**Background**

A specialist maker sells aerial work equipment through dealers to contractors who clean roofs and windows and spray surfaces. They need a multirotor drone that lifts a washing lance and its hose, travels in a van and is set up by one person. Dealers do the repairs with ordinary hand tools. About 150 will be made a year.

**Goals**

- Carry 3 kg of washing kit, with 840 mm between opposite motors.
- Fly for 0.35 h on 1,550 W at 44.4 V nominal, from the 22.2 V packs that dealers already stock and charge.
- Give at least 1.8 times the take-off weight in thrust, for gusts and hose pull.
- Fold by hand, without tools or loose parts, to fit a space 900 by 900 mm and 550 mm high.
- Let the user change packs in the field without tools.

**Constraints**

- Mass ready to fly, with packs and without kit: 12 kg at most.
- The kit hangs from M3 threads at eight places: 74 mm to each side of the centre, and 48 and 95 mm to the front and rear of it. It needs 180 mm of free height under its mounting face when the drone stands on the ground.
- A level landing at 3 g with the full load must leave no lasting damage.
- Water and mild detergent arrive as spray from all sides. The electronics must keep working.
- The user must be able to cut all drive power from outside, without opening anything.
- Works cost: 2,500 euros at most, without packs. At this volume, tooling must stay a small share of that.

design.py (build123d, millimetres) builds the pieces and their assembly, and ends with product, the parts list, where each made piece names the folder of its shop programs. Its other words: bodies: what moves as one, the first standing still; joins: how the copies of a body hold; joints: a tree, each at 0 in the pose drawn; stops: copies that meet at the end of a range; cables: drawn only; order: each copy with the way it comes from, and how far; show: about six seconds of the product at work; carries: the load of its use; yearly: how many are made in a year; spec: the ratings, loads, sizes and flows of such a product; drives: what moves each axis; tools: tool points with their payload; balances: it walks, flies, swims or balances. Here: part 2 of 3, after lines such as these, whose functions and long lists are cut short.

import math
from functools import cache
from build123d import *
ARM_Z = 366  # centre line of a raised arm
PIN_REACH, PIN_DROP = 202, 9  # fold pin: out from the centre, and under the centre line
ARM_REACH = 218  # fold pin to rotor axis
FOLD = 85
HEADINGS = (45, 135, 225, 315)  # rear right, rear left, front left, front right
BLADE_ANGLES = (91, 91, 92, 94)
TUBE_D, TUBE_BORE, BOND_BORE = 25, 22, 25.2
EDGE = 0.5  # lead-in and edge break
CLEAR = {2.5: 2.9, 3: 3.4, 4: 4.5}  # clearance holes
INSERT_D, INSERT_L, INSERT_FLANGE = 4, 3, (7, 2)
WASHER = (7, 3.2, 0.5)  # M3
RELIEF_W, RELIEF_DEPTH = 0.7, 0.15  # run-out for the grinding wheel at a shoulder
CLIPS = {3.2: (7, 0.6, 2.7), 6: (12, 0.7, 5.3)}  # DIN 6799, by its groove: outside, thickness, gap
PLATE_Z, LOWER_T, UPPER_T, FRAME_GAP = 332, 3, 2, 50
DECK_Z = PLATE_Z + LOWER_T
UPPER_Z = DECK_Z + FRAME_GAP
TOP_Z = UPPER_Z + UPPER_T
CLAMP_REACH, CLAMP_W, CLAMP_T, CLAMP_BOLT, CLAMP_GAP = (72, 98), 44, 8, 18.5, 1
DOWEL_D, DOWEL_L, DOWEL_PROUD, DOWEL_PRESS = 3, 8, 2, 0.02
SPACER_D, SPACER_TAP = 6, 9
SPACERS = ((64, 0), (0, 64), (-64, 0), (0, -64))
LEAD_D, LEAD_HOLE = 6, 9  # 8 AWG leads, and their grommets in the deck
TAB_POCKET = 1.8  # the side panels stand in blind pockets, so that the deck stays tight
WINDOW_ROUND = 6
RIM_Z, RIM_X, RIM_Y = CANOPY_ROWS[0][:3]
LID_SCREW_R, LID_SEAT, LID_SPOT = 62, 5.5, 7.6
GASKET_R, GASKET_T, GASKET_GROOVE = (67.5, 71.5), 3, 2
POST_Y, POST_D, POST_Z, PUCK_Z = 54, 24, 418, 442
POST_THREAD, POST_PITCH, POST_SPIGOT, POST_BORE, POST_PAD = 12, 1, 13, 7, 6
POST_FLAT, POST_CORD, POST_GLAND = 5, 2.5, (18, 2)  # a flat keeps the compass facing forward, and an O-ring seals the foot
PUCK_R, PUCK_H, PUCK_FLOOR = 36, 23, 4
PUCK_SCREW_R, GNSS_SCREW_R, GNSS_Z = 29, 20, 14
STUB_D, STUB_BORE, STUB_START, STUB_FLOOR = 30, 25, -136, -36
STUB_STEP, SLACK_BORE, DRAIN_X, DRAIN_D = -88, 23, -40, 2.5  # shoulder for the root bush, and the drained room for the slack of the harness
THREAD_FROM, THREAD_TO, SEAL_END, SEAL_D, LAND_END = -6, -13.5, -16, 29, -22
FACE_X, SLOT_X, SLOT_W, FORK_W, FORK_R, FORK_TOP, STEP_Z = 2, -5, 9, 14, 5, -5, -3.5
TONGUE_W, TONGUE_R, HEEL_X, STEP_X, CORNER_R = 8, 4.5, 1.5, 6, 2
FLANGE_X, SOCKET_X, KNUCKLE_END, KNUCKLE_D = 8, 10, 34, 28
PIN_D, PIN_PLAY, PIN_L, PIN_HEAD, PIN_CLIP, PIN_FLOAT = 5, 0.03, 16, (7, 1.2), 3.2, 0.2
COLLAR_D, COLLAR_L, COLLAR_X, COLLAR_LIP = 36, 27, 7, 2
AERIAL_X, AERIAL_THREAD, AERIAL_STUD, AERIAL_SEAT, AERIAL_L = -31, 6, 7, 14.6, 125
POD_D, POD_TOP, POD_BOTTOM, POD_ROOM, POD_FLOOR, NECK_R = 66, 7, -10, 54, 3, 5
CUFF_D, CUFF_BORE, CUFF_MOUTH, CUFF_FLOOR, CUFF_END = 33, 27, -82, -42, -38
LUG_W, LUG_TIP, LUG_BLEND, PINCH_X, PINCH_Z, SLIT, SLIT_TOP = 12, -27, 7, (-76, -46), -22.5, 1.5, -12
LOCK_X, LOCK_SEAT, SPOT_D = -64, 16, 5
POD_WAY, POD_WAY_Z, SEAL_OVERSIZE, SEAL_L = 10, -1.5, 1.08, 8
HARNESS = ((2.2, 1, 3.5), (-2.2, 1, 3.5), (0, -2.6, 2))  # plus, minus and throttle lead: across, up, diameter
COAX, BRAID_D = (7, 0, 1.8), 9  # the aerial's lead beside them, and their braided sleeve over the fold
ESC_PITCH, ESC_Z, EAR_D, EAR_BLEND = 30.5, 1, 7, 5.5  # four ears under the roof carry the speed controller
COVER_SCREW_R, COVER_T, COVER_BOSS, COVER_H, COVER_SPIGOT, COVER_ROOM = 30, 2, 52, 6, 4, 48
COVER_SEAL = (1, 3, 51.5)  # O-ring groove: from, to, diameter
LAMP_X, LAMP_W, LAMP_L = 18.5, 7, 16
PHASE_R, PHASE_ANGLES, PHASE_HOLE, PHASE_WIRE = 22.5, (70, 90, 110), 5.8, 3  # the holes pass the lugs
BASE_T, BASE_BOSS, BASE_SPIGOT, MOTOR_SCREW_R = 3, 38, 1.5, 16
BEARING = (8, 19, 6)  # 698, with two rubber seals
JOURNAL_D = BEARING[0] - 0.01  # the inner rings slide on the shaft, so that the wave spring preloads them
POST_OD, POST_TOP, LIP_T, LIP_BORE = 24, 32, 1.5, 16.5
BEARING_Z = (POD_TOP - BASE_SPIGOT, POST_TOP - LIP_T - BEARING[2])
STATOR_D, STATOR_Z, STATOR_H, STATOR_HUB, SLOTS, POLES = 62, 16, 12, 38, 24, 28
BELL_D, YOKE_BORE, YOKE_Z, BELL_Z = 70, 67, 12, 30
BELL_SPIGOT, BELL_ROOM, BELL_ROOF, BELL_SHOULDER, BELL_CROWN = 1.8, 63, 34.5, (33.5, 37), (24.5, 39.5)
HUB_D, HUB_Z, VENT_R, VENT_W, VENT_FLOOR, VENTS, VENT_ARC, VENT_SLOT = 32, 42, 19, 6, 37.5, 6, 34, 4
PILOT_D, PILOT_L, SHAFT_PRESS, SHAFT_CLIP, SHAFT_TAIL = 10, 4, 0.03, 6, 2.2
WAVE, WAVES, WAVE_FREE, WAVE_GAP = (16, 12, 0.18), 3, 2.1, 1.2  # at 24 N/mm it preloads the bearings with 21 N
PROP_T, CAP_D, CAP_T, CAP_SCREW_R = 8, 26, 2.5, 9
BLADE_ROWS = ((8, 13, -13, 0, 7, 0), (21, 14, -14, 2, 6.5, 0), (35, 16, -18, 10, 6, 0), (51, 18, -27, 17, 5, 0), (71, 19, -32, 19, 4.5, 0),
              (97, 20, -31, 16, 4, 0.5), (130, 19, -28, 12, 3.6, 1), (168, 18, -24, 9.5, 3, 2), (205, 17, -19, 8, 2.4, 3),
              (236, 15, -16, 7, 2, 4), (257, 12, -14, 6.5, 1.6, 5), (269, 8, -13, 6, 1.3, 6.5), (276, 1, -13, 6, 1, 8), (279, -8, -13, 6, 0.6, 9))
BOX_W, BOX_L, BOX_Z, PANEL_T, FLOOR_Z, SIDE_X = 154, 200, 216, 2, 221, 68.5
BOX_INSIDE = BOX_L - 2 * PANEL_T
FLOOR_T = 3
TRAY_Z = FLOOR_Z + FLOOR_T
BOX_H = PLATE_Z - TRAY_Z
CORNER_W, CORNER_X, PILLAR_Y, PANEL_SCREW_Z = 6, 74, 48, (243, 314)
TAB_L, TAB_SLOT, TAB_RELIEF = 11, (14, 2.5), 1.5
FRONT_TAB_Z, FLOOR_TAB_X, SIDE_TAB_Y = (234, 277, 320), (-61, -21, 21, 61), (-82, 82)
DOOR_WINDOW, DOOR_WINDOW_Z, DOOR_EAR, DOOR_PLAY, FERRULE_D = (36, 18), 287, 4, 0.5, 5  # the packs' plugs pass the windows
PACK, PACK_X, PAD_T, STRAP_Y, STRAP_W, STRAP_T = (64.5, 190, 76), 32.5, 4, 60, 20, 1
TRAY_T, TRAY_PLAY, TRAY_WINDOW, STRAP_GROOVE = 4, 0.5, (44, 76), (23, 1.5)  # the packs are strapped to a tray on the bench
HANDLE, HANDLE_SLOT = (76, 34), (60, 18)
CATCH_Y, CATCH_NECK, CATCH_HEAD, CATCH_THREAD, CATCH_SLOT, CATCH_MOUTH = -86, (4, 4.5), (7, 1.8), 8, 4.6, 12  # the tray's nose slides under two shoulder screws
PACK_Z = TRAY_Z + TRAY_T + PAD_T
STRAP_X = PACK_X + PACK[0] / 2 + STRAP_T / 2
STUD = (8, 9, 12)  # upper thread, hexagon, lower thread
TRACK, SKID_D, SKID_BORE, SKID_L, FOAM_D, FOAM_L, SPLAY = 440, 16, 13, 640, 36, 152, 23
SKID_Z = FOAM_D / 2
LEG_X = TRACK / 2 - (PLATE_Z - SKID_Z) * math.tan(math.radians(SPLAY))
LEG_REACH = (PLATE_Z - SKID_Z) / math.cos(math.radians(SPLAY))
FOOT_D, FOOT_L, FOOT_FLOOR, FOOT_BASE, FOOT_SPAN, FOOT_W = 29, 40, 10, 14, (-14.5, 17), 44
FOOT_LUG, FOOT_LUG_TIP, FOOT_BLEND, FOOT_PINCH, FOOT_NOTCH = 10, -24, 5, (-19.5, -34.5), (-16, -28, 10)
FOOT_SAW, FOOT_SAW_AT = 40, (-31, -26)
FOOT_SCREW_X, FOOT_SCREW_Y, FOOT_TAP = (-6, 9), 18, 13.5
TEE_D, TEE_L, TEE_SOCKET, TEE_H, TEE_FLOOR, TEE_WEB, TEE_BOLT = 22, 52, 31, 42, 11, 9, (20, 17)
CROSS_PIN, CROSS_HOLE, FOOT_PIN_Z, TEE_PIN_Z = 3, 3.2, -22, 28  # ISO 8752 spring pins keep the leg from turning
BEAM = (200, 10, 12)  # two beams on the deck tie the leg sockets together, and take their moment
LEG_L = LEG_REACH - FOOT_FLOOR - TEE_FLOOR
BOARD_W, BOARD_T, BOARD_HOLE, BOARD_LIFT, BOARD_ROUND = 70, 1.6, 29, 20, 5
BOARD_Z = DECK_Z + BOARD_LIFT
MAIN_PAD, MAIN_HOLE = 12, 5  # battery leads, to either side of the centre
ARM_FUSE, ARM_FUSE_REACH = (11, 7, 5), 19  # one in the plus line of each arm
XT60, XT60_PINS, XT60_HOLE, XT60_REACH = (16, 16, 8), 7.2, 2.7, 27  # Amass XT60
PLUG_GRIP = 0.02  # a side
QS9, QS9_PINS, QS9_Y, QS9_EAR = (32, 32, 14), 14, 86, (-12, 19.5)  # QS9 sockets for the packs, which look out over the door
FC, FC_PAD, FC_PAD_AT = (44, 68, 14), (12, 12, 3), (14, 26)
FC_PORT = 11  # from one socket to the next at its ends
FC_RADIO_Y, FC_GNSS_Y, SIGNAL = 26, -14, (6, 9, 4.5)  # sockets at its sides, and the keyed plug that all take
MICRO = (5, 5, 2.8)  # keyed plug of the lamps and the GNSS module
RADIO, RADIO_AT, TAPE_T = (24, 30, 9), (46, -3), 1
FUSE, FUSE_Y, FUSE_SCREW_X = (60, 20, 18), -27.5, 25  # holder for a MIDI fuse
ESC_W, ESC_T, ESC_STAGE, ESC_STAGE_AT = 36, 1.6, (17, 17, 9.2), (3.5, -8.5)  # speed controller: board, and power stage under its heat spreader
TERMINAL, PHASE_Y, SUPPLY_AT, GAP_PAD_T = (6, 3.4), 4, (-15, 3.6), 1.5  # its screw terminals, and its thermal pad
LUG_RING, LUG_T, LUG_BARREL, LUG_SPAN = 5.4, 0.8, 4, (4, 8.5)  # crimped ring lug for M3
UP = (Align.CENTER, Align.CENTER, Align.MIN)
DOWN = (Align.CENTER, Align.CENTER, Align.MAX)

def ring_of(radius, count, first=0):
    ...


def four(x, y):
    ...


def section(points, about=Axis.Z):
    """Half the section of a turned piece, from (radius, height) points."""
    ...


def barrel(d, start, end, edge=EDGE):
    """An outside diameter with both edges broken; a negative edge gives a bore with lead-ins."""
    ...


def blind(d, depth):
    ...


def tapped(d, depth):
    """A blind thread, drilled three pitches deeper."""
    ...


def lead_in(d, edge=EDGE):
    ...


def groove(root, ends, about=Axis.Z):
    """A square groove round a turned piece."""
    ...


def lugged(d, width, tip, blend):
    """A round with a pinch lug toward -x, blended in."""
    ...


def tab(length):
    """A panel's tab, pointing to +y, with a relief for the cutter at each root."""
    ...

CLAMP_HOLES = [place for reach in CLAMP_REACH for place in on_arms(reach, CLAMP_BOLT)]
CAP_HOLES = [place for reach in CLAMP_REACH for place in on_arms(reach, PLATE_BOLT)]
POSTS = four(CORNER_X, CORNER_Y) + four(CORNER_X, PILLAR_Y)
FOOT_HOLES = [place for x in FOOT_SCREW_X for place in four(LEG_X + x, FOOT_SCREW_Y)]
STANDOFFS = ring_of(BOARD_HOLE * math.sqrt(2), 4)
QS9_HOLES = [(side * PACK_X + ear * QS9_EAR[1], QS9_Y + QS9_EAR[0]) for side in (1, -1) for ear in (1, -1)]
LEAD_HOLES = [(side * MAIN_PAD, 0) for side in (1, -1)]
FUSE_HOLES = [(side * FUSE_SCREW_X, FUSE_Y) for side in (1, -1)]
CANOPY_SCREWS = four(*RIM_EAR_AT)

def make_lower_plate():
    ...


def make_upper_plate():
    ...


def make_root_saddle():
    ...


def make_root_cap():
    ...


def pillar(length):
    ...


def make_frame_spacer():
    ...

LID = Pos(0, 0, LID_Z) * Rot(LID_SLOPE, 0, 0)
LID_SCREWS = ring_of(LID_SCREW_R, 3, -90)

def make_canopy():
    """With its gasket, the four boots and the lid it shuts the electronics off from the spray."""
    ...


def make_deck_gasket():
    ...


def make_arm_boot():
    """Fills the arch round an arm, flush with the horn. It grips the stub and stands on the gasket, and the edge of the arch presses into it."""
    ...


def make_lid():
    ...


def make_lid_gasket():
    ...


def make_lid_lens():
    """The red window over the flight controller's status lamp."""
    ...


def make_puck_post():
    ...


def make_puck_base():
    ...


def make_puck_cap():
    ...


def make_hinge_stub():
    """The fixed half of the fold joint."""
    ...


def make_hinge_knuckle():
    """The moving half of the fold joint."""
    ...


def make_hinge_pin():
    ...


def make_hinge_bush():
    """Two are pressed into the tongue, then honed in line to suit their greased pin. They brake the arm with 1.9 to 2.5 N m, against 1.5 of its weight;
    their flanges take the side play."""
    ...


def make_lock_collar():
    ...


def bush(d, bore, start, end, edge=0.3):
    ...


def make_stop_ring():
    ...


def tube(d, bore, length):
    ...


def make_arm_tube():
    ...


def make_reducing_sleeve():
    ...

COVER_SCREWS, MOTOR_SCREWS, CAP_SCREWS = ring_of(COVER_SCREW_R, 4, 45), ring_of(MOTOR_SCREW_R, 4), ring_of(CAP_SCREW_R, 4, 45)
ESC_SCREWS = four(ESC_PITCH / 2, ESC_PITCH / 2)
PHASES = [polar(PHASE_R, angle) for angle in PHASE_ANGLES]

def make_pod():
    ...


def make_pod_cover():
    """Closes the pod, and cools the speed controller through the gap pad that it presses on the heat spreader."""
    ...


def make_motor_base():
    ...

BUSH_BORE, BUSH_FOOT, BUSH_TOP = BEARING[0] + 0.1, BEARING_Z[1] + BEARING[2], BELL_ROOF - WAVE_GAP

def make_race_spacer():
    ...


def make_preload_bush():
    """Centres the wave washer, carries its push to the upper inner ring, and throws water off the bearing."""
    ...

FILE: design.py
def make_wave_washer():
    """One open turn of flat wire, as it is fitted."""
    outside, bore, thickness = WAVE
    rise = (WAVE_GAP - thickness) / 2
    with BuildPart() as washer:
        for angle in range(10, 351, 10):
            with BuildSketch(Plane.XZ.rotated((0, 0, angle))):
                with Locations(((outside + bore) / 4, WAVE_GAP / 2 + rise * math.sin(math.radians(WAVES * angle)))):
                    Rectangle((outside - bore) / 2, thickness)
        loft()
    return washer.part


SHAFT_TIP, CLIP_Z = BEARING_Z[0] - SHAFT_TAIL, BEARING_Z[0] - CLIPS[SHAFT_CLIP][1]
SHAFT_GROOVE, SHAFT_RELIEF = (CLIP_Z, BEARING_Z[0] + 0.05), (BEARING[0] - 2 * RELIEF_DEPTH, (HUB_Z - RELIEF_W, HUB_Z))
SHAFT_OUTSIDE = [*barrel(JOURNAL_D, SHAFT_TIP, 0, 0.3)[:2], (JOURNAL_D / 2, BELL_ROOF), ((BEARING[0] + SHAFT_PRESS) / 2, BELL_ROOF + EDGE),
                 ((BEARING[0] + SHAFT_PRESS) / 2, HUB_Z), (PILOT_D / 2, HUB_Z), *barrel(PILOT_D, HUB_Z, HUB_Z + PILOT_L)[2:]]


def make_motor_shaft():
    """The rotor's lift passes from its head to its clip, and on through the lower bearing."""
    with BuildPart() as shaft:
        revolve(section([(0, SHAFT_TIP), *SHAFT_OUTSIDE, (0, HUB_Z + PILOT_L)]), Axis.Z)
        groove(SHAFT_CLIP, SHAFT_GROOVE)
        groove(*SHAFT_RELIEF)
    return shaft.part


BELL_OUTSIDE = [*barrel(YOKE_BORE - 0.06, BELL_Z - BELL_SPIGOT, 0, 0.3)[:2], (YOKE_BORE / 2 - 0.03, BELL_Z), (BELL_D / 2, BELL_Z),
                (BELL_D / 2, BELL_SHOULDER[1] - 1.5), BELL_SHOULDER, BELL_CROWN, (HUB_D / 2, BELL_CROWN[1]), *barrel(HUB_D, 0, HUB_Z)[2:]]
BELL_INSIDE = [(BELL_ROOM / 2, BELL_Z - BELL_SPIGOT), (BELL_ROOM / 2, BELL_ROOF), *barrel(BEARING[0], BELL_ROOF, HUB_Z, -0.3)]
VENT_BEVEL = 1.5


def make_motor_bell():
    rim = VENT_R + VENT_W / 2
    with BuildPart() as bell:
        revolve(section([*BELL_OUTSIDE, *BELL_INSIDE[::-1]]), Axis.Z)
        revolve(section([(VENT_R - VENT_W / 2, VENT_FLOOR), (rim, VENT_FLOOR), (rim, BELL_CROWN[1] - VENT_BEVEL), (rim + VENT_BEVEL, BELL_CROWN[1]),
                         (VENT_R - VENT_W / 2, BELL_CROWN[1])]), Axis.Z, mode=Mode.SUBTRACT)
        with BuildSketch(Plane.XY.offset(VENT_FLOOR)):
            with PolarLocations(0, VENTS):
                SlotArc(Edge.make_circle(VENT_R, start_angle=-VENT_ARC / 2, end_angle=VENT_ARC / 2), VENT_SLOT)
        extrude(amount=BELL_ROOF - VENT_FLOOR, mode=Mode.SUBTRACT)
        with Locations(*CAP_SCREWS):
            Hole(3 / 2)
    return bell.part


FLUX_RING = (BELL_D, YOKE_BORE, YOKE_Z, BELL_Z)


def make_flux_ring():
    return bush(*FLUX_RING)


CAP_OUTSIDE = barrel(CAP_D, 0, CAP_T)
CAP_BORE = 4


def make_propeller_cap():
    with BuildPart() as cap:
        revolve(section([(CAP_BORE / 2, 0), *CAP_OUTSIDE, (CAP_BORE / 2, CAP_T)]), Axis.Z)
        with Locations(*CAP_SCREWS):
            Hole(CLEAR[3] / 2)
    return cap.part


def blade_section(radius, lead, trail, pitch, thick, rise):
    """A cambered section from the trailing edge round to it again: blunt at the root, drawn out beyond it."""
    foil, points = min(1, (radius - BLADE_ROWS[0][0]) / 50), []
    for step in range(-4, 5):
        share = 1 - math.cos(step * math.pi / 8)  # of the chord, from the leading edge
        y = lead - share * (lead - trail)
        fat = math.sqrt(share) * (2.6 * (1 - share) * foil + (2.2 - 1.5 * share) * (1 - foil)) * thick / 2 + 0.25 * share
        camber = 0.14 * foil * (lead - trail) * share * (1 - share)
        points.append((radius, y, PROP_T / 2 + rise + camber + math.copysign(fat, step) + y * math.tan(math.radians(pitch))))
    return Face(Wire([Edge.make_spline(points, parameters=list(range(9))), Edge.make_line(points[-1], points[0])]))


@cache
def make_propeller_ccw():
    """One laminate from tip to tip."""
    with BuildPart() as propeller:
        Cylinder(HUB_D / 2, PROP_T, align=UP)
        for turn in (0, 180):
            loft([Rot(0, 0, turn) * blade_section(*row) for row in BLADE_ROWS])
        Hole(PILOT_D / 2 + 0.05)
        with Locations(*CAP_SCREWS):
            Hole(CLEAR[3] / 2)
    return propeller.part


def make_propeller_cw():
    return mirror(make_propeller_ccw(), Plane.XZ)


TOOTH_W, COIL = 2.4, (20, 29, 5, 3)  # coil: from, to, width, overhang


def make_stator_core():
    with BuildPart() as core:
        with BuildSketch(Plane.XY.offset(STATOR_Z)):
            Circle(STATOR_HUB / 2)
            with PolarLocations(0, SLOTS):
                Rectangle(STATOR_D / 2 - 1, TOOTH_W, align=(Align.MIN, Align.CENTER))
            with PolarLocations(STATOR_D / 2 - 0.9, SLOTS):
                Rectangle(1.5, 6)
            Circle(POST_OD / 2, mode=Mode.SUBTRACT)
        extrude(amount=STATOR_H)
    return core.part


def make_stator_winding():
    start, end, width, overhang = COIL
    with BuildPart() as winding:
        for slot in range(SLOTS):
            with BuildSketch(Plane.YZ.rotated((0, 0, 360 * slot / SLOTS)).offset(start)):
                with Locations((0, STATOR_Z + STATOR_H / 2)):
                    SlotOverall(STATOR_H + 2 * overhang, width, rotation=90)
                    Rectangle(TOOTH_W, STATOR_H, mode=Mode.SUBTRACT)
        extrude(amount=end - start)
        low = STATOR_Z - overhang - 0.5
        revolve(section([(start + 1, low), (end - 3, low), (end - 3, low + 1.5), (start + 1, low + 1.5)]), Axis.Z)  # phase links
    return winding.part


def make_magnet_ring():
    with BuildPart() as ring:
        with BuildSketch(Plane.XY.offset(STATOR_Z)):
            Circle(YOKE_BORE / 2 - 0.03)
            Circle(STATOR_D / 2 + 0.4, mode=Mode.SUBTRACT)
            with PolarLocations(STATOR_D / 2, POLES):
                Rectangle(3.6, 1.2, mode=Mode.SUBTRACT)
        extrude(amount=STATOR_H)
    return ring.part


# ================================================================ battery box
PANEL_SCREWS = [(side * CORNER_X, z - BOX_Z) for side in (1, -1) for z in PANEL_SCREW_Z]
CATCHES = [(side * PACK_X, CATCH_Y) for side in (1, -1)]


def end_panel(width, hole):
    with BuildSketch() as outline:
        RectangleRounded(width, PLATE_Z - BOX_Z, 1, align=(Align.CENTER, Align.MIN))
        with Locations(*PANEL_SCREWS):
            Circle(hole / 2, mode=Mode.SUBTRACT)
    return outline.sketch


def make_front_panel():
    with BuildPart() as panel:
        extrude(end_panel(BOX_W, CLEAR[3]), PANEL_T)
        with BuildSketch():
            with Locations(*[(side * SIDE_X, z - BOX_Z) for side in (1, -1) for z in FRONT_TAB_Z]):
                SlotOverall(*TAB_SLOT, rotation=90)
            with Locations(*[(x, FLOOR_Z + FLOOR_T / 2 - BOX_Z) for x in FLOOR_TAB_X]):
                SlotOverall(*[size + FLOOR_T - PANEL_T for size in TAB_SLOT])
        extrude(amount=PANEL_T, mode=Mode.SUBTRACT)
    return panel.part


def make_rear_door():
    """Holds the tray in and down. The packs' leads pass through it, so that they are plugged and pulled with the door shut."""
    with BuildPart() as door:
        extrude(end_panel(BOX_W + 2 * DOOR_EAR, FERRULE_D), PANEL_T)
        with BuildSketch():
            with Locations(*[(side * PACK_X, DOOR_WINDOW_Z - BOX_Z) for side in (1, -1)]):
                RectangleRounded(*DOOR_WINDOW, 2)
            with Locations(*[(side * PACK_X, PLATE_Z - BOX_Z) for side in (1, -1)]):
                RectangleRounded(QS9[1] + 4 * DOOR_PLAY, 2 * (QS9[2] + 2 * DOOR_PLAY), TAB_RELIEF)
            RectangleRounded(HANDLE[0] + 8 * DOOR_PLAY, 2 * (TRAY_Z + TRAY_T + DOOR_PLAY - BOX_Z), TAB_RELIEF)
        extrude(amount=PANEL_T, mode=Mode.SUBTRACT)
    return door.part


def make_side_panel():
    with BuildPart() as panel:
        with BuildSketch():
            Rectangle(BOX_INSIDE, BOX_H, align=(Align.CENTER, Align.MIN))
            with Locations(*[Location((-BOX_INSIDE / 2, z - TRAY_Z), 90) for z in FRONT_TAB_Z], *[Location((y, 0), 180) for y in SIDE_TAB_Y]):
                tab(PANEL_T)
            with Locations(*[(y, BOX_H) for y in SIDE_TAB_Y]):
                tab(TAB_POCKET - 0.2)
        extrude(amount=PANEL_T)
    return panel.part


def make_box_floor():
    with BuildPart() as floor:
        with BuildSketch():
            RectangleRounded(BOX_W, BOX_INSIDE, 1)
            with Locations(*[Location((x, -BOX_INSIDE / 2), 180) for x in FLOOR_TAB_X]):
                tab(PANEL_T)
            with Locations(*four(SIDE_X, SIDE_TAB_Y[1])):
                SlotOverall(*TAB_SLOT, rotation=90, mode=Mode.SUBTRACT)
        extrude(amount=FLOOR_T)
        with Locations(*POSTS):
            Hole(CLEAR[3] / 2)
        with Locations(*CATCHES):
            Hole(3.1 / 2)
    return floor.part


CORNER_SCREW_Z = [z - TRAY_Z for z in PANEL_SCREW_Z]


def make_corner_post():
    with BuildPart() as post:
        Box(CORNER_W, CORNER_W, BOX_H, align=UP)
        with Locations(Pos(0, 0, BOX_H), Rot(180, 0, 0)):
            tapped(3, SPACER_TAP)
        with Locations(*[Location((0, 0, z), (90, 0, 0)) for z in CORNER_SCREW_Z]):
            Hole(3 / 2)
    return post.part


def make_box_pillar():
    return pillar(BOX_H)


TRAY_W, TRAY_L = 2 * (SIDE_X - PANEL_T / 2 - TRAY_PLAY), BOX_INSIDE - 2 * TRAY_PLAY
PAD_FROM, PAD_TO = CATCH_Y + CATCH_HEAD[0], PACK[1] / 2


def make_battery_tray():
    """Slides on the floor between the side panels. Its handle stands out under the door."""
    with BuildPart() as tray:
        with BuildSketch() as outline:
            Rectangle(TRAY_W, TRAY_L)
            with Locations((0, TRAY_L / 2)):
                Rectangle(*HANDLE, align=(Align.CENTER, Align.MIN))
            fillet([v for v in outline.vertices() if v.Y < 0 or v.Y > TRAY_L / 2 + 1], WINDOW_ROUND)
            fillet([v for v in outline.vertices() if abs(v.Y - TRAY_L / 2) < 0.01], TAB_RELIEF)
            with Locations((0, (TRAY_L + HANDLE[1]) / 2)):
                SlotOverall(*HANDLE_SLOT, mode=Mode.SUBTRACT)
            with Locations((PACK_X, 0), (-PACK_X, 0)):
                RectangleRounded(*TRAY_WINDOW, WINDOW_ROUND, mode=Mode.SUBTRACT)
            with Locations(*[(x, -TRAY_L / 2) for x, _ in CATCHES]):
                SlotCenterToCenter(TRAY_L + 2 * CATCH_Y, CATCH_SLOT, rotation=90, mode=Mode.SUBTRACT)
                Rectangle(CATCH_MOUTH / math.sqrt(2), CATCH_MOUTH / math.sqrt(2), rotation=45, mode=Mode.SUBTRACT)
            with Locations(*four(STRAP_X - STRAP_T / 2 + WINDOW_ROUND, STRAP_Y)):
                RectangleRounded(2 * WINDOW_ROUND, STRAP_GROOVE[0], TAB_RELIEF, mode=Mode.SUBTRACT)
        extrude(amount=TRAY_T)
        with Locations((0, STRAP_Y, 0), (0, -STRAP_Y, 0)):
            Box(TRAY_W, *STRAP_GROOVE, align=UP, mode=Mode.SUBTRACT)
    return tray.part


def make_battery_pad():
    with BuildPart() as pad:
        with BuildSketch():
            RectangleRounded(2 * STRAP_X - 4, PAD_TO - PAD_FROM, WINDOW_ROUND)
        extrude(amount=PAD_T)
    return pad.part


# ================================================================ landing gear
FOOT_TOP = Rot(0, SPLAY, 0)  # the face that lies on the plate
FOOT_SCREWS = [(x, side * FOOT_SCREW_Y) for x in FOOT_SCREW_X for side in (1, -1)]


def foot_base():
    with BuildSketch() as outline:
        with Locations((sum(FOOT_SPAN) / 2, 0)):
            RectangleRounded(FOOT_SPAN[1] - FOOT_SPAN[0], FOOT_W, 3)
    return outline.sketch


def make_leg_socket():
    notch_x, notch_z, notch_d = FOOT_NOTCH
    with BuildPart() as socket:
        extrude(Pos(0, 0, -FOOT_BASE) * foot_base(), 2 * FOOT_BASE)
        split(bisect_by=Plane(FOOT_TOP), keep=Keep.BOTTOM)
        with Locations(FOOT_TOP), Locations(*FOOT_SCREWS):
            tapped(4, FOOT_TAP)
        extrude(Pos(0, 0, -FOOT_L) * lugged(FOOT_D, FOOT_LUG, FOOT_LUG_TIP, FOOT_BLEND), FOOT_L - FOOT_BASE, dir=(0, 0, 1))
        with BuildSketch(Plane.XZ):  # the lug stands free of the base
            with Locations((notch_x - FOOT_BASE, notch_z + FOOT_BASE)):
                RectangleRounded(2 * FOOT_BASE, 2 * FOOT_BASE, notch_d / 2)
        extrude(amount=FOOT_LUG, both=True, mode=Mode.SUBTRACT)
        with Locations(Location((0, 0, -FOOT_L), (180, 0, 0))):
            blind(TUBE_D + 0.05, FOOT_L - FOOT_FLOOR)
            lead_in(TUBE_D + 0.05)
        with BuildSketch(Plane.XZ):
            with Locations((FOOT_SAW_AT[0], FOOT_SAW_AT[1] - FOOT_L / 2)):
                SlotCenterToCenter(FOOT_L, FOOT_SAW, rotation=90)
        extrude(amount=SLIT / 2, both=True, mode=Mode.SUBTRACT)
        with Locations(Location((FOOT_PINCH[0], FOOT_LUG / 2, FOOT_PINCH[1]), (-90, 0, 0))):
            blind(CLEAR[3], FOOT_LUG / 2)
            blind(3, FOOT_LUG)
        with Locations(Location((0, 0, FOOT_PIN_Z), (90, 0, 0))):
            Hole(CROSS_PIN / 2)
    return socket.part


BEAM_HOLES = [side * (LEG_X + x) for side in (1, -1) for x in FOOT_SCREW_X]


def make_leg_beam():
    with BuildPart() as beam:
        Box(*BEAM, align=UP)
        with Locations(*[(x, 0) for x in BEAM_HOLES]):
            Hole(CLEAR[4] / 2)
    return beam.part


def make_skid_tee():
    with BuildPart() as tee:
        Cylinder(TEE_D / 2, TEE_L, rotation=(90, 0, 0))
        with Locations((0, 0, TEE_FLOOR)):
            Cylinder(TEE_SOCKET / 2, TEE_H - TEE_FLOOR, align=UP)
            Cone(TEE_D / 2 - 1, TEE_SOCKET / 2, TEE_FLOOR, align=DOWN)
        with BuildSketch(Plane.YZ):  # webs for the pinch bolts
            Polygon((-TEE_L / 2, 0), (TEE_L / 2, 0), (TEE_L / 2, TEE_BOLT[1] + 3), (TUBE_D / 2, TEE_H - 4), (-TUBE_D / 2, TEE_H - 4), (-TEE_L / 2, TEE_BOLT[1] + 3), align=None)
        extrude(amount=TEE_WEB / 2, both=True)
        with Locations(Rot(90, 0, 0)):
            Hole(SKID_D / 2)
        with Locations(*[Location((0, side * TEE_L / 2, 0), (-90 * side, 0, 0)) for side in (1, -1)]):
            lead_in(SKID_D)
        with Locations((0, 0, TEE_H)):
            blind(TUBE_D, TEE_H - TEE_FLOOR)
            lead_in(TUBE_D)
        Box(SLIT, TEE_L, TEE_H, align=UP, mode=Mode.SUBTRACT)
        with Locations(*[Location((0, side * TEE_BOLT[0], TEE_BOLT[1]), (0, 90, 0)) for side in (1, -1)]):
            Hole(CLEAR[3] / 2)
        with Locations(Location((0, 0, TEE_PIN_Z), (0, 90, 0))):
            Hole(CROSS_PIN / 2)
    return tee.part


LEG_PIN_Z = (TEE_PIN_Z - TEE_FLOOR, LEG_L + FOOT_FLOOR + FOOT_PIN_Z)


def make_leg_tube():
    with BuildPart() as leg:
        Cylinder(TUBE_D / 2, LEG_L, align=UP)
        Hole(TUBE_BORE / 2)
        with Locations(Location((0, 0, LEG_PIN_Z[0]), (0, 90, 0)), Location((0, 0, LEG_PIN_Z[1]), (90, 0, 0))):
            Hole(CROSS_HOLE / 2)
    return leg.part


def make_skid_tube():
    return tube(SKID_D, SKID_BORE, SKID_L)


FOAM_BORE = SKID_D - 0.5  # stretched on


def make_foam_sleeve():
    return tube(FOAM_D, FOAM_BORE, FOAM_L)


def make_power_board():
    with BuildPart() as board:
        with BuildSketch():
            RectangleRounded(BOARD_W, BOARD_W, BOARD_ROUND)
        extrude(amount=BOARD_T)
        with Locations(*four(BOARD_HOLE, BOARD_HOLE)):
            Hole(3.2 / 2)
        with PolarLocations(MAIN_PAD, 2, -HEADINGS[0]):
            Hole(MAIN_HOLE / 2)
        with PolarLocations(XT60_REACH, 4), GridLocations(0, XT60_PINS, 1, 2):
            Hole(XT60_HOLE / 2)
    return board.part


def block(size, radius):
    with BuildPart() as piece:
        with BuildSketch():
            RectangleRounded(size[0], size[1], radius)
        extrude(amount=size[2])
    return piece.part


def make_damping_pad():
    return block(FC_PAD, 2)


def make_radio_tape():
    return block((RADIO[0] - 2, RADIO[1] - 2, TAPE_T), 2)


def make_arm_fuse():
    return block(ARM_FUSE, 0.5)


def keyed(size, less):
    """The section of a plug, with two corners cut off so that it goes in one way only."""
    w, h = size[1] / 2 - less, size[2] / 2 - less
    with BuildSketch(Plane.YZ) as outline:
        Polygon((-w, -h), (w - h / 2, -h), (w, -h / 2), (w, h / 2), (w - h / 2, h), (-w, h), align=None)
    return outline.sketch


def make_xt_socket(size, ear=None):
    with BuildPart() as socket:
        Box(*size)
        extrude(keyed(size, 1), size[0] / 2, dir=(1, 0, 0), mode=Mode.SUBTRACT)
        if ear:
            with Locations(ear, (ear[0], -ear[1])):
                Box(8, 7, size[2])
                Hole(3 / 2)
    return socket.part


def make_xt_plug(size):
    with BuildPart() as plug:
        extrude(keyed(size, 1 - PLUG_GRIP), size[0] / 2, dir=(1, 0, 0))
        with Locations((size[0] * 7 / 8, 0, 0)):
            Box(size[0] * 3 / 4, *size[1:])
    return plug.part


def signal_socket(place, size=SIGNAL):
    extrude(place * keyed(size, 0), size[0] / 2, both=True, mode=Mode.SUBTRACT)


def make_signal_plug(size=SIGNAL):
    with BuildPart() as plug:
        extrude(keyed(size, -PLUG_GRIP), size[0] / 2, both=True)
    return plug.part


def make_fuse_holder():
    with BuildPart() as holder:
        add(block(FUSE, 2))
        chamfer(holder.edges().group_by(Axis.Z)[0], 1.5)
        with Locations(*[(side * FUSE_SCREW_X, 0, FUSE[2]) for side in (1, -1)]):
            blind(3, FUSE[2] / 2)
    return holder.part


def make_battery_pack():
    with BuildPart() as pack:
        Box(*PACK, align=UP)
        fillet(pack.edges().filter_by(Axis.Y), 3)
    return pack.part


def make_battery_strap():
    height = PACK_Z + PACK[2] - TRAY_Z - STRAP_GROOVE[1]
    with BuildPart() as strap:
        with BuildSketch(Plane.XZ):
            with Locations((0, height / 2)):
                RectangleRounded(2 * STRAP_X + STRAP_T, height + 2 * STRAP_T, 1.5)
                RectangleRounded(2 * STRAP_X - STRAP_T, height, 0.5, mode=Mode.SUBTRACT)
        extrude(amount=STRAP_W / 2, both=True)
    return strap.part


# Sockets of the flight controller, x pointing out of each: four throttle leads, supply, receiver, GNSS module
FC_PORTS = [Pos(x, y, FC[2] / 2) * Rot(0, 0, turn) for x, y, turn in (*[(x, y, math.copysign(90, y)) for x, y in four(FC_PORT, FC[1] / 2)],
                                                                      (0, -FC[1] / 2, -90), (FC[0] / 2, FC_RADIO_Y, 0), (-FC[0] / 2, FC_GNSS_Y, 180))]
RADIO_PORT = Pos(0, RADIO[1] / 2, RADIO[2] / 2) * Rot(0, 0, 90)


def make_flight_controller():
    with BuildPart() as unit:
        Box(*FC, align=UP)
        fillet(unit.edges().filter_by(Axis.Z), 4)
        chamfer(unit.edges().group_by(Axis.Z)[-1], 1)
        for port in FC_PORTS:
            signal_socket(port)
        with Locations((0, 0, FC[2])):  # status lamp
            Cylinder(4, 1, align=UP)
    return unit.part


def make_radio_receiver():
    with BuildPart() as unit:
        Box(*RADIO, align=UP)
        fillet(unit.edges().filter_by(Axis.Z), 2)
        signal_socket(RADIO_PORT)
        with Locations(Location((0, -RADIO[1] / 2, RADIO[2] / 2), (90, 0, 0))):
            Cylinder(2, 3, align=UP)
    return unit.part


GNSS_SOCKET = Pos(0, 0, -MICRO[0] / 2) * Rot(0, 90, 0)  # its plug passes through the post


def make_gnss_module():
    with BuildPart() as module:
        Cylinder(GNSS_SCREW_R + 3, 1, align=UP)
        with Locations(*ring_of(GNSS_SCREW_R, 3, -90)):
            Hole(1.2)
        with Locations((0, 0, 1)):
            Box(25, 25, 4, align=UP)
        Box(MICRO[2] + 2, MICRO[1] + 2, MICRO[0] / 2, align=DOWN)
        signal_socket(GNSS_SOCKET, MICRO)
    return module.part


# The speed controller hangs under the roof of the pod, and all its leads are screwed or plugged on in view, before the cover goes on
ESC_FACE = ESC_Z - ESC_T
SPREADER_Z, LUG_Z = ESC_FACE - ESC_STAGE[2], ESC_FACE - TERMINAL[1]
PHASE_TERMINALS, SUPPLY_TERMINALS = [(x, PHASE_Y) for x, _ in PHASES], [(SUPPLY_AT[0], side * SUPPLY_AT[1]) for side in (1, -1)]
THROTTLE_SOCKET = Pos(ESC_STAGE_AT[0] - ESC_STAGE[0] / 2, ESC_STAGE_AT[1] + 3, SPREADER_Z + 3) * Rot(0, 0, 180)
LAMP_SOCKET = Pos(ESC_STAGE_AT[0] + ESC_STAGE[0] / 2, ESC_STAGE_AT[1], ESC_FACE - 4)
LUGS = [*[Pos(x, y, LUG_Z - LUG_T / 2) * Rot(0, 0, 90) * Rot(180, 0, 0) for x, y in PHASE_TERMINALS], *[Pos(x, y, LUG_Z - LUG_T / 2) * Rot(0, 0, 180) for x, y in SUPPLY_TERMINALS]]
LUG_RISE = (LUG_BARREL - LUG_T) / 2


def make_speed_controller():
    with BuildPart() as esc:
        with BuildSketch(Plane.XY.offset(ESC_FACE)):
            RectangleRounded(ESC_W, ESC_W, 3)
        extrude(amount=ESC_T)
        with Locations(*ESC_SCREWS):
            Hole(3.2 / 2)
        with Locations((*ESC_STAGE_AT, ESC_FACE)):
            Box(*ESC_STAGE, align=DOWN)
        with Locations(*[(x, y, LUG_Z) for x, y in PHASE_TERMINALS + SUPPLY_TERMINALS]):
            Cylinder(TERMINAL[0] / 2, TERMINAL[1], align=UP)
            Hole(3 / 2)
        signal_socket(THROTTLE_SOCKET)
        signal_socket(LAMP_SOCKET, MICRO)
    return esc.part


def make_gap_pad():
    return block((*ESC_STAGE[:2], GAP_PAD_T), 1)


def make_ring_lug():
    start, end = LUG_SPAN
    with BuildPart() as lug:
        Cylinder(LUG_RING / 2, LUG_T)
        Box(start + 1, LUG_BARREL - 1, LUG_T, align=(Align.MIN, Align.CENTER, Align.CENTER))
        Hole(3.2 / 2)
        with BuildSketch(Plane.YZ.offset(start)):
            with Locations((0, LUG_RISE)):
                Circle(LUG_BARREL / 2 + 0.1)
        extrude(amount=end - start)
    return lug.part


def make_lamp():
    with BuildPart() as lamp:
        with BuildSketch():
            SlotOverall(LAMP_L - 0.1, LAMP_W - 0.1, rotation=90)
        extrude(amount=-COVER_H)
        fillet(lamp.edges().group_by(Axis.Z)[0], 1)
        with BuildSketch():
            SlotOverall(LAMP_L + 1.5, LAMP_W + 1.5, rotation=90)
        extrude(amount=2)
    return lamp.part


def make_aerial():
    with BuildPart() as aerial:
        revolve(section([(0, AERIAL_STUD), (AERIAL_THREAD / 2, AERIAL_STUD), (AERIAL_THREAD / 2, 0), (4.8, 0), (4.8, -AERIAL_L / 2), (4.2, -0.7 * AERIAL_L), (2, -AERIAL_L + 1), (0, -AERIAL_L)]), Axis.Z)
    return aerial.part


def make_grommet(hole, bore, grip, lip):
    with BuildPart() as grommet:
        Cylinder(hole / 2 + 0.1, grip, align=UP)
        with Locations((0, 0, -0.5), (0, 0, grip + 0.5)):
            Cylinder(hole / 2 + lip, 1)
        Hole(bore / 2)
    return grommet.part


def make_harness_bush(bore, wires, flange=0):
    """Slit down to each hole, and shut round the finished harness: each wire is sealed and gripped in a hole of its own."""
    with BuildPart() as sleeve:
        Cylinder(bore / 2 * SEAL_OVERSIZE, SEAL_L, align=UP)
        if flange:
            Cylinder(bore / 2 + flange, flange, align=DOWN)
        for across, up, d in wires:
            with Locations((-up, across)):
                Hole(d / 2)
    return sleeve.part


# ================================================================ standard parts
def hexagon(across, height, mode=Mode.ADD):
    extrude(Face(Wire.make_polygon([(*p, 0) for p in ring_of(across / math.sqrt(3), 6)])), height, mode=mode)


@cache
def make_button_screw(d, length):
    head, high, key = {2.5: (4.7, 1.4, 1.5), 3: (5.7, 1.65, 2), 4: (7.6, 2.2, 2.5)}[d]
    with BuildPart() as screw:
        with BuildSketch(Plane.XZ):
            with BuildLine():
                Polyline((0.7 * key, high), (0, high), (0, -length), (0.4 * d, -length), (d / 2, 0.1 * d - length), (d / 2, 0), (head / 2, 0), (head / 2, 0.15 * high))
                RadiusArc((head / 2, 0.15 * high), (0.7 * key, high), -0.55 * head)
            make_face()
        revolve(axis=Axis.Z)
        with BuildSketch(Plane.XY.offset(high)):
            RegularPolygon(key / 2, 6, major_radius=False)
        extrude(amount=-0.6 * high, mode=Mode.SUBTRACT)
    return screw.part


@cache
def make_cap_screw(d, length):
    head, key = {3: (5.5, 2.5), 4: (7, 3)}[d]
    with BuildPart() as screw:
        revolve(section([(0, -length), *barrel(d, -length, 0, 0.1 * d)[:2], (d / 2, 0), (head / 2, 0), *barrel(head, 0, d, 0.1 * d)[2:], (0, d)]), Axis.Z)
        with BuildSketch(Plane.XY.offset(d)):
            RegularPolygon(key / 2, 6, major_radius=False)
        extrude(amount=-0.55 * d, mode=Mode.SUBTRACT)
    return screw.part


def make_tapping_screw(d=2.2, length=6.5):
    with BuildPart() as screw:
        revolve(section([(0, -length), (0.1 * d, -length), (d / 2, 0.8 * d - length), (d / 2, 0), (0.95 * d, 0), (0.95 * d, 0.5 * d), (0.6 * d, 0.8 * d), (0, 0.8 * d)]), Axis.Z)
        with Locations((0, 0, 0.8 * d)), PolarLocations(0, 2, angular_range=180):
            Box(d, 0.2 * d, 0.4 * d, align=DOWN, mode=Mode.SUBTRACT)
    return screw.part


def make_thumb_screw():
    """Captive in its ferrule, which is pressed into the door."""
    with BuildPart() as screw:
        revolve(section([(0, -8), (1.5, -8), (1.5, 0.1 - PANEL_T), (FERRULE_D / 2 + PLUG_GRIP, 0.1 - PANEL_T), (FERRULE_D / 2 + PLUG_GRIP, 0), (4, 0), (4, 5),
                         *barrel(12, 5, 11), (0, 11)]), Axis.Z)
    return screw.part


def make_shoulder_screw():
    (neck, high), (head, thick) = CATCH_NECK, CATCH_HEAD
    with BuildPart() as screw:
        revolve(section([(0, -CATCH_THREAD), (1.5, -CATCH_THREAD), (1.5, 0), (neck / 2, 0), (neck / 2, high), *barrel(head, high, high + thick), (0, high + thick)]), Axis.Z)
        with Locations((0, 0, high + thick)):
            Box(head, 0.8, thick / 2, align=DOWN, mode=Mode.SUBTRACT)
    return screw.part


def make_nut(d, across, height, crown=0):
    with BuildPart() as nut:
        hexagon(across, height)
        if crown:
            Cylinder(across / 2 - 0.2, crown, align=UP)
        Hole(d / 2)
    return nut.part


def make_payload_stud():
    upper, middle, lower = STUD
    with BuildPart() as stud:
        hexagon(5.5, -middle)
        Cylinder(1.5, upper, align=UP)
        Cylinder(1.5, middle + lower, align=DOWN)
    return stud.part


def make_insert(flange=None):
    with BuildPart() as insert:
        Cylinder(INSERT_D / 2, INSERT_L, align=DOWN)
        if flange:
            Cylinder(flange[0] / 2, flange[1], align=UP)
        Hole(3 / 2)
    return insert.part


def make_clip(root):
    outside, thickness, gap = CLIPS[root]
    with BuildPart() as clip:
        Cylinder(outside / 2, thickness, align=UP)
        Hole(root / 2)
        Box(outside, gap, 3 * thickness, align=(Align.MIN, Align.CENTER, Align.CENTER), mode=Mode.SUBTRACT)
    return clip.part


def make_spring_pin(length):
    """As squeezed into its hole; it is 3.4 across when free."""
    with BuildPart() as pin:
        revolve(section([*barrel(CROSS_PIN + 0.06, -length / 2, length / 2, 0.3), (0.3 * CROSS_PIN, length / 2), (0.3 * CROSS_PIN, -length / 2)]), Axis.Z)
        Box(CROSS_PIN, 0.3, length, align=(Align.MIN, Align.CENTER, Align.CENTER), mode=Mode.SUBTRACT)
    return pin.part


def make_o_ring(bore, cord):
    with BuildPart() as ring:
        Torus((bore + cord) / 2, cord / 2)
    return ring.part


def make_inner_race():
    return tube(11.5, BEARING[0], BEARING[2])


def make_outer_race():
    with BuildPart() as race:
        revolve(section([(BEARING[1] / 2, 0), (BEARING[1] / 2, BEARING[2]), (8.2, BEARING[2]), (8.2, BEARING[2] - 0.3), (5.8, BEARING[2] - 0.3), (5.8, 0.3), (8.2, 0.3), (8.2, 0)]), Axis.Z)
    return race.part


def make_dowel():
    with BuildPart() as dowel:
        revolve(section([(0, 0), *barrel(DOWEL_D, 0, DOWEL_L, 0.3), (0, DOWEL_L)]), Axis.Z)
    return dowel.part

# ================================================================ places
FLIP, ALONG = Rot(180, 0, 0), Rot(0, 90, 0)  # a piece's z turned down, and out along the arm
TO_PLUS_Y, TO_MINUS_Y = Rot(-90, 0, 0), Rot(90, 0, 0)
ROOTS = [Rot(0, 0, heading) * Pos(PIN_REACH, 0, ARM_Z) for heading in HEADINGS]
ARMS = [root * Pos(0, 0, -PIN_DROP) * Rot(0, FOLD, 0) * Pos(0, 0, PIN_DROP) for root in ROOTS]
PODS = [arm * Pos(ARM_REACH, 0, 0) for arm in ARMS]
ROTORS = [pod * Rot(0, 0, angle) for pod, angle in zip(PODS, BLADE_ANGLES)]
CLAMPS = [root * Pos(reach - PIN_REACH, 0, 0) for root in ROOTS for reach in CLAMP_REACH]
LEGS = [Rot(0, 0, turn) * Pos(LEG_X, 0, PLATE_Z) * Rot(0, -SPLAY, 0) for turn in (0, 180)]
TEES = [leg * Pos(0, 0, -LEG_REACH) for leg in LEGS]
TEE_SEATS = [Pos(face * TEE_WEB / 2, side * TEE_BOLT[0], TEE_BOLT[1]) * Rot(0, 90 * face, 0) for face in (1, -1) for side in (1, -1)]
SKID_ENDS = [(side * TRACK / 2, end * SKID_L / 2) for end in (1, -1) for side in (1, -1)]
PUCK = Pos(0, POST_Y, PUCK_Z)
CONTROLLER, RECEIVER = Pos(0, 0, TOP_Z + FC_PAD[2]), Pos(*RADIO_AT, TOP_Z + TAPE_T)
PORTS = [*[CONTROLLER * port for port in FC_PORTS], RECEIVER * RADIO_PORT]
BOARD = Pos(0, 0, BOARD_Z) * Rot(0, 0, HEADINGS[0])
ARM_SOCKETS = [Rot(0, 0, heading) * Pos(XT60_REACH + XT60[0] / 2, 0, BOARD_Z + BOARD_T + XT60[2] / 2) for heading in HEADINGS]
ARM_FUSES = [Rot(0, 0, heading) * Pos(ARM_FUSE_REACH, 0, BOARD_Z + BOARD_T) for heading in HEADINGS]
PACK_SOCKETS = [Pos(side * PACK_X, QS9_Y, PLATE_Z - QS9[2] / 2) * Rot(0, 0, 90) for side in (1, -1)]
ROOT_SEAL = Pos(STUB_STEP - SEAL_L, 0, 0) * ALONG
GNSS = PUCK * Pos(0, 0, GNSS_Z)


def at(places, z, turn=Location()):
    return [Pos(x, y, z) * turn for x, y in places]


def copies(piece, *frames):
    """The piece at each place of the last list, in each frame of the lists before it."""
    places = [Location()]
    for frame in frames:
        places = [place * step for place in places for step in (frame if isinstance(frame, list) else [frame])]
    return [place * piece for place in places]


if __name__ == "__main__":
    assembly = Compound(children=[
        Pos(0, 0, PLATE_Z) * make_lower_plate(),  # Lower plate-1
        Pos(0, 0, UPPER_Z) * make_upper_plate(),  # Upper plate-1
        *copies(make_frame_spacer(), at(SPACERS, DECK_Z)),  # Frame spacer
        *copies(make_button_screw(3, 10), at(SPACERS, PLATE_Z, FLIP) + at(SPACERS, TOP_Z)),  # Spacer screw
        *copies(make_root_saddle(), CLAMPS, Plane.YZ.location),  # Root saddle
        *copies(make_root_cap(), CLAMPS, Plane.YZ.location),  # Root cap
        *copies(make_dowel(), CLAMPS, Pos(0, 0, DOWEL_PROUD - DOWEL_L - STUB_D / 2)),  # Root dowel
        *copies(make_button_screw(3, 10), at(CLAMP_HOLES, PLATE_Z, FLIP)),  # Saddle screw
        *copies(make_button_screw(3, 25), at(CLAMP_HOLES, UPPER_Z)),  # Clamp screw
        *copies(make_button_screw(3, 8), at(CAP_HOLES, TOP_Z)),  # Plate screw
        Location() * make_canopy(),  # Canopy-1
        Pos(0, 0, DECK_Z) * make_deck_gasket(),  # Deck gasket-1
        *copies(make_arm_boot(), [Rot(0, 0, heading) for heading in HEADINGS]),  # Arm boot
        *copies(make_insert(INSERT_FLANGE), at(CANOPY_SCREWS, RIM_Z, FLIP)),  # Canopy foot
        *copies(make_insert(), LID, at(LID_SCREWS, 0)),  # Insert
        *copies(make_button_screw(3, 8), at(CANOPY_SCREWS, PLATE_Z, FLIP)),  # Canopy screw
        LID * make_lid(),  # Lid-1
        LID * Pos(0, 0, GASKET_GROOVE - GASKET_T) * make_lid_gasket(),  # Lid gasket-1
        LID * make_lid_lens(),  # Lid lens-1
        *copies(tube(*WASHER), LID, at(LID_SCREWS, LID_SEAT)),  # Sealing washer
        *copies(make_button_screw(3, 10), LID, at(LID_SCREWS, LID_SEAT + WASHER[2])),  # Lid screw
        Pos(0, POST_Y, POST_Z - POST_GLAND[1] / 2) * make_o_ring(POST_THREAD, POST_CORD),  # Post O-ring-1
        Pos(0, POST_Y, POST_Z) * make_puck_post(),  # Puck post-1
        Pos(0, POST_Y, POST_Z - POST_SPIGOT + 2) * make_harness_bush(POST_BORE, ((0, 0, 2.5),)),  # Post seal-1
        *copies(make_nut(POST_THREAD, 18, 6), [Pos(0, POST_Y, POST_Z - POST_PAD) * FLIP, PUCK * Pos(0, 0, PUCK_FLOOR)]),  # Post nut
        PUCK * make_puck_base(),  # Puck base-1
        PUCK * make_puck_cap(),  # Puck cap-1
        GNSS * make_gnss_module(),  # GNSS module-1
        *copies(make_tapping_screw(), PUCK, at(ring_of(GNSS_SCREW_R, 3, -90), GNSS_Z + 1) + at(ring_of(PUCK_SCREW_R, 3, 90), 2, FLIP)),  # Puck screw
        *copies(make_hinge_stub(), ROOTS),  # Hinge stub
        *copies(make_o_ring(SEAL_D, 2), ROOTS, Pos((SEAL_END + THREAD_TO) / 2, 0, 0) * ALONG),  # Collar O-ring
        *copies(make_hinge_pin(), ROOTS, Pos(0, FORK_W / 2, -PIN_DROP) * TO_PLUS_Y),  # Hinge pin
        *copies(make_clip(PIN_CLIP), ROOTS, Pos(0, -FORK_W / 2 - PIN_FLOAT - 0.05, -PIN_DROP) * TO_MINUS_Y * Rot(0, 0, 90)),  # Pin clip
        *copies(make_hinge_bush(), ARMS, [Pos(0, TONGUE_W / 2, -PIN_DROP) * TO_PLUS_Y, Pos(0, -TONGUE_W / 2, -PIN_DROP) * TO_MINUS_Y]),  # Hinge bush
        *copies(make_harness_bush(STUB_BORE, HARNESS), ROOTS[:3], ROOT_SEAL),  # Root bush
        ROOTS[3] * ROOT_SEAL * make_harness_bush(STUB_BORE, (*HARNESS, COAX)),  # Aerial bush-1
        *copies(make_hinge_knuckle(), ARMS),  # Hinge knuckle
        *copies(make_lock_collar(), ARMS, Pos(COLLAR_X, 0, 0) * ALONG),  # Lock collar
        *copies(make_stop_ring(), ARMS, Pos(KNUCKLE_END, 0, 0) * ALONG),  # Stop ring
        *copies(make_arm_tube(), ARMS, Pos(SOCKET_X, 0, 0) * ALONG),  # Arm tube
        *copies(make_reducing_sleeve(), PODS, Pos(CUFF_MOUTH, 0, 0) * ALONG),  # Reducing sleeve
        *copies(make_pod(), PODS),  # Pod
        *copies(make_cap_screw(3, 12), PODS, [Pos(x, LUG_W / 2, PINCH_Z) * TO_PLUS_Y for x in PINCH_X]),  # Pod pinch screw
        *copies(make_button_screw(2.5, 5), PODS, [Pos(LOCK_X, LOCK_SEAT, 0) * TO_PLUS_Y, Pos(LOCK_X, -LOCK_SEAT, 0) * TO_MINUS_Y]),  # Pod lock screw
        *copies(make_pod_cover(), PODS, Pos(0, 0, POD_BOTTOM)),  # Pod cover
        *copies(make_o_ring(COVER_SEAL[2], 1.5), PODS, Pos(0, 0, POD_BOTTOM + sum(COVER_SEAL[:2]) / 2)),  # Cover O-ring
        *copies(make_button_screw(2.5, 8), PODS, at(COVER_SCREWS, POD_BOTTOM - COVER_T, FLIP)),  # Cover screw
        *copies(make_speed_controller(), PODS),  # Speed controller
        *copies(make_button_screw(3, 6), PODS, at(ESC_SCREWS, ESC_FACE, FLIP)),  # Controller screw
        *copies(make_ring_lug(), PODS, LUGS),  # Ring lug
        *copies(make_button_screw(3, 5), PODS, at(PHASE_TERMINALS + SUPPLY_TERMINALS, LUG_Z - LUG_T, FLIP)),  # Terminal screw
        *copies(make_gap_pad(), PODS, Pos(*ESC_STAGE_AT, SPREADER_Z - GAP_PAD_T)),  # Gap pad
        *copies(make_signal_plug(), PODS, THROTTLE_SOCKET),  # Throttle plug
        *copies(make_signal_plug(MICRO), [*[pod * LAMP_SOCKET for pod in PODS], GNSS * GNSS_SOCKET]),  # Micro plug
        *copies(make_lamp(), PODS, Pos(LAMP_X, 0, POD_BOTTOM - 1)),  # Navigation lamp
        *copies(make_grommet(PHASE_HOLE, PHASE_WIRE, POD_FLOOR + BASE_T, 0.5), PODS, at(PHASES, POD_TOP - POD_FLOOR)),  # Phase grommet
        *copies(make_harness_bush(POD_WAY, HARNESS, 1.5), PODS, Pos(CUFF_FLOOR, 0, POD_WAY_Z) * ALONG),  # Harness bush
        *copies(make_motor_base(), PODS),  # Motor base
        *copies(make_button_screw(3, 10), PODS, at(MOTOR_SCREWS, POD_TOP - POD_FLOOR, FLIP)),  # Motor screw
        *copies(make_stator_core(), PODS),  # Stator core
        *copies(make_stator_winding(), PODS),  # Stator winding
        *copies(make_outer_race(), PODS, [Pos(0, 0, z) for z in BEARING_Z]),  # Outer race
        *copies(make_race_spacer(), PODS),  # Race spacer
        *copies(make_inner_race(), ROTORS, [Pos(0, 0, z) for z in BEARING_Z]),  # Inner race
        *copies(make_motor_shaft(), ROTORS),  # Motor shaft
        *copies(make_preload_bush(), ROTORS),  # Preload bush
        *copies(make_wave_washer(), ROTORS, Pos(0, 0, BUSH_TOP)),  # Wave washer
        *copies(make_clip(SHAFT_CLIP), ROTORS, Pos(0, 0, CLIP_Z)),  # Shaft clip
        *copies(make_motor_bell(), ROTORS),  # Motor bell
        *copies(make_flux_ring(), ROTORS),  # Flux ring
        *copies(make_magnet_ring(), ROTORS),  # Magnet ring
        *copies(make_propeller_ccw(), ROTORS[0::2], Pos(0, 0, HUB_Z)),  # Propeller CCW
        *copies(make_propeller_cw(), ROTORS[1::2], Pos(0, 0, HUB_Z)),  # Propeller CW
        *copies(make_propeller_cap(), ROTORS, Pos(0, 0, HUB_Z + PROP_T)),  # Propeller cap
        *copies(make_button_screw(3, 16), ROTORS, at(CAP_SCREWS, HUB_Z + PROP_T + CAP_T)),  # Propeller screw
        *copies(make_leg_socket(), LEGS),  # Leg socket
        *copies(make_leg_beam(), at([(0, FOOT_SCREW_Y), (0, -FOOT_SCREW_Y)], DECK_Z)),  # Leg beam
        *copies(make_cap_screw(4, 25), at(FOOT_HOLES, DECK_Z + BEAM[2])),  # Socket screw
        *copies(make_cap_screw(3, 10), LEGS, Pos(FOOT_PINCH[0], FOOT_LUG / 2, FOOT_PINCH[1]) * TO_PLUS_Y),  # Leg pinch screw
        *copies(make_leg_tube(), TEES, Pos(0, 0, TEE_FLOOR)),  # Leg tube
        *copies(make_skid_tee(), TEES),  # Skid tee
        *copies(tube(*WASHER), TEES, TEE_SEATS),  # Tee washer
        *copies(make_cap_screw(3, 16), TEES, TEE_SEATS[:2], Pos(0, 0, WASHER[2])),  # Tee bolt
        *copies(make_nut(3, 5.5, 2.4, 4), TEES, TEE_SEATS[2:], Pos(0, 0, WASHER[2])),  # Tee nut
        *copies(make_spring_pin(TEE_SOCKET - 1), TEES, Pos(0, 0, TEE_PIN_Z) * ALONG),  # Tee pin
        *copies(make_spring_pin(FOOT_D - 1), LEGS, Pos(0, 0, FOOT_PIN_Z) * TO_PLUS_Y),  # Socket pin
        *copies(make_skid_tube(), TEES, Pos(0, SKID_L / 2, 0) * TO_MINUS_Y),  # Skid tube
        *copies(make_foam_sleeve(), at(SKID_ENDS[2:], SKID_Z, TO_PLUS_Y)),  # Front sleeve
        *copies(make_foam_sleeve(), at(SKID_ENDS[:2], SKID_Z, TO_MINUS_Y)),  # Rear sleeve
        *copies(make_corner_post(), at(POSTS[:4], TRAY_Z)),  # Corner post
        *copies(make_box_pillar(), at(POSTS[4:], TRAY_Z)),  # Box pillar
        *copies(make_button_screw(3, 10), at(POSTS, DECK_Z)),  # Post screw
        *copies(make_side_panel(), [Pos(side * SIDE_X - PANEL_T / 2, 0, TRAY_Z) for side in (1, -1)], Plane.YZ.location),  # Side panel
        Pos(0, 0, FLOOR_Z) * make_box_floor(),  # Box floor-1
        *copies(make_payload_stud(), at(POSTS, FLOOR_Z)),  # Payload stud
        Pos(0, -BOX_INSIDE / 2, BOX_Z) * TO_MINUS_Y * make_front_panel(),  # Front panel-1
        *copies(make_button_screw(3, 8), [Pos(x, -BOX_L / 2, BOX_Z + z) * TO_MINUS_Y for x, z in PANEL_SCREWS]),  # Panel screw
        Pos(0, BOX_L / 2, BOX_Z) * TO_MINUS_Y * make_rear_door(),  # Rear door-1
        *copies(make_thumb_screw(), [Pos(x, BOX_L / 2, BOX_Z + z) * TO_PLUS_Y for x, z in PANEL_SCREWS]),  # Thumb screw
        *copies(make_shoulder_screw(), at(CATCHES, TRAY_Z)),  # Tray catch
        *copies(make_nut(3, 5.5, 2.4, 4), at(CATCHES, FLOOR_Z, FLIP)),  # Catch nut
        Pos(0, 0, TRAY_Z) * make_battery_tray(),  # Battery tray-1
        Pos(0, (PAD_FROM + PAD_TO) / 2, TRAY_Z + TRAY_T) * make_battery_pad(),  # Battery pad-1
        *copies(make_battery_pack(), at([(PACK_X, 0), (-PACK_X, 0)], PACK_Z)),  # Battery pack
        *copies(make_battery_strap(), at([(0, STRAP_Y), (0, -STRAP_Y)], TRAY_Z + STRAP_GROOVE[1])),  # Battery strap
        *copies(make_xt_socket(QS9, QS9_EAR), PACK_SOCKETS),  # Pack socket
        *copies(make_button_screw(3, 10), at(QS9_HOLES, DECK_Z)),  # Pack socket screw
        *copies(make_xt_plug(QS9), PACK_SOCKETS),  # Pack plug
        Pos(0, FUSE_Y, PLATE_Z - FUSE[2]) * make_fuse_holder(),  # Main fuse-1
        *copies(make_button_screw(3, 10), at(FUSE_HOLES, DECK_Z)),  # Fuse screw
        *copies(make_grommet(LEAD_HOLE, LEAD_D, LOWER_T, 1.5), at(LEAD_HOLES, PLATE_Z)),  # Lead grommet
        *copies(make_nut(3, 5.5, BOARD_LIFT), at(STANDOFFS, DECK_Z)),  # Board standoff
        *copies(make_button_screw(3, 10), at(STANDOFFS, PLATE_Z, FLIP) + at(STANDOFFS, BOARD_Z + BOARD_T)),  # Standoff screw
        BOARD * make_power_board(),  # Power board-1
        *copies(make_arm_fuse(), ARM_FUSES),  # Arm fuse
        *copies(make_xt_socket(XT60), ARM_SOCKETS),  # Arm socket
        *copies(make_xt_plug(XT60), ARM_SOCKETS),  # Arm plug
        *copies(make_damping_pad(), at(four(*FC_PAD_AT), TOP_Z)),  # Damping pad
        CONTROLLER * make_flight_controller(),  # Flight controller-1
        Pos(*RADIO_AT, TOP_Z) * make_radio_tape(),  # Radio tape-1
        RECEIVER * make_radio_receiver(),  # Radio receiver-1
        *copies(make_signal_plug(), PORTS),  # Signal plug
        ROOTS[3] * Pos(AERIAL_X, 0, -AERIAL_SEAT) * make_aerial(),  # Aerial-1
    ])

# ================================================================ the product
CORNERS = ("rear right", "rear left", "front left", "front right")
X, Y, Z = Vector(1, 0, 0), Vector(0, 1, 0), Vector(0, 0, 1)
ALU, BLACK, CARBON, WHITE, BRIGHT = "aluminium 6061-T6", "#1e1e21 anodised", "#19191b plastic", "#f1f1ee paint", "stainless steel"
HARD_ALU, HARD_STEEL = "aluminium 7075-T6", "stainless steel 420"
LAMINATE = "phenolic laminate"


def point(frame, x=0, y=0, z=0):
    return [round(v, 3) for v in (frame * Pos(x, y, z)).position]


def way(frame, direction):
    return [round(v, 5) for v in (frame * Pos(direction)).position - frame.position]


def named(piece, count=1, group=0):
    """The copies of a piece in one group of so many: on one arm, or on one leg."""
    return [f"{piece}-{group * count + i + 1}" for i in range(count)]


def each(group, counts):
    return [name for piece, count in counts.items() for name in named(piece, count, group)]


def made(folder, material, finish, **more):
    return {"folder": folder, "material": material, "finish": finish, **more}


def standard(name, finish="blackened steel"):
    return {"bought": name, "finish": finish, "material": "stainless steel 304"}


def unit(name, material, finish, grams, **more):
    return {"bought": name, "material": material, "finish": finish, "grams": grams, **more}


def thread(male, d, pitch, start, end):
    return {"male": male, "d": d, "pitch": pitch, "from": start, "to": end}


PIECES = {
    "Lower plate": made("lower_plate", LAMINATE, CARBON),
    "Upper plate": made("upper_plate", LAMINATE, CARBON),
    "Frame spacer": made("frame_spacer", ALU, BLACK),
    "Root saddle": made("root_saddle", ALU, BLACK),
    "Root cap": made("root_cap", ALU, BLACK),
    "Canopy": made("canopy", "PA6", WHITE),
    "Deck gasket": made("deck_gasket", "foam", "black foam"),
    "Arm boot": made("arm_boot", "silicone", "#f1f1ee rubber"),
    "Lid": made("lid", "PA12", WHITE),
    "Lid gasket": made("lid_gasket", "foam", "black foam"),
    "Lid lens": made("lid_lens", "resin", "#d41c14 plastic"),
    "Puck post": made("puck_post", "acetal (POM)", "white plastic"),
    "Puck base": made("puck_base", "PA12", "white plastic"),
    "Puck cap": made("puck_cap", "PA12", "#d41c14 paint"),
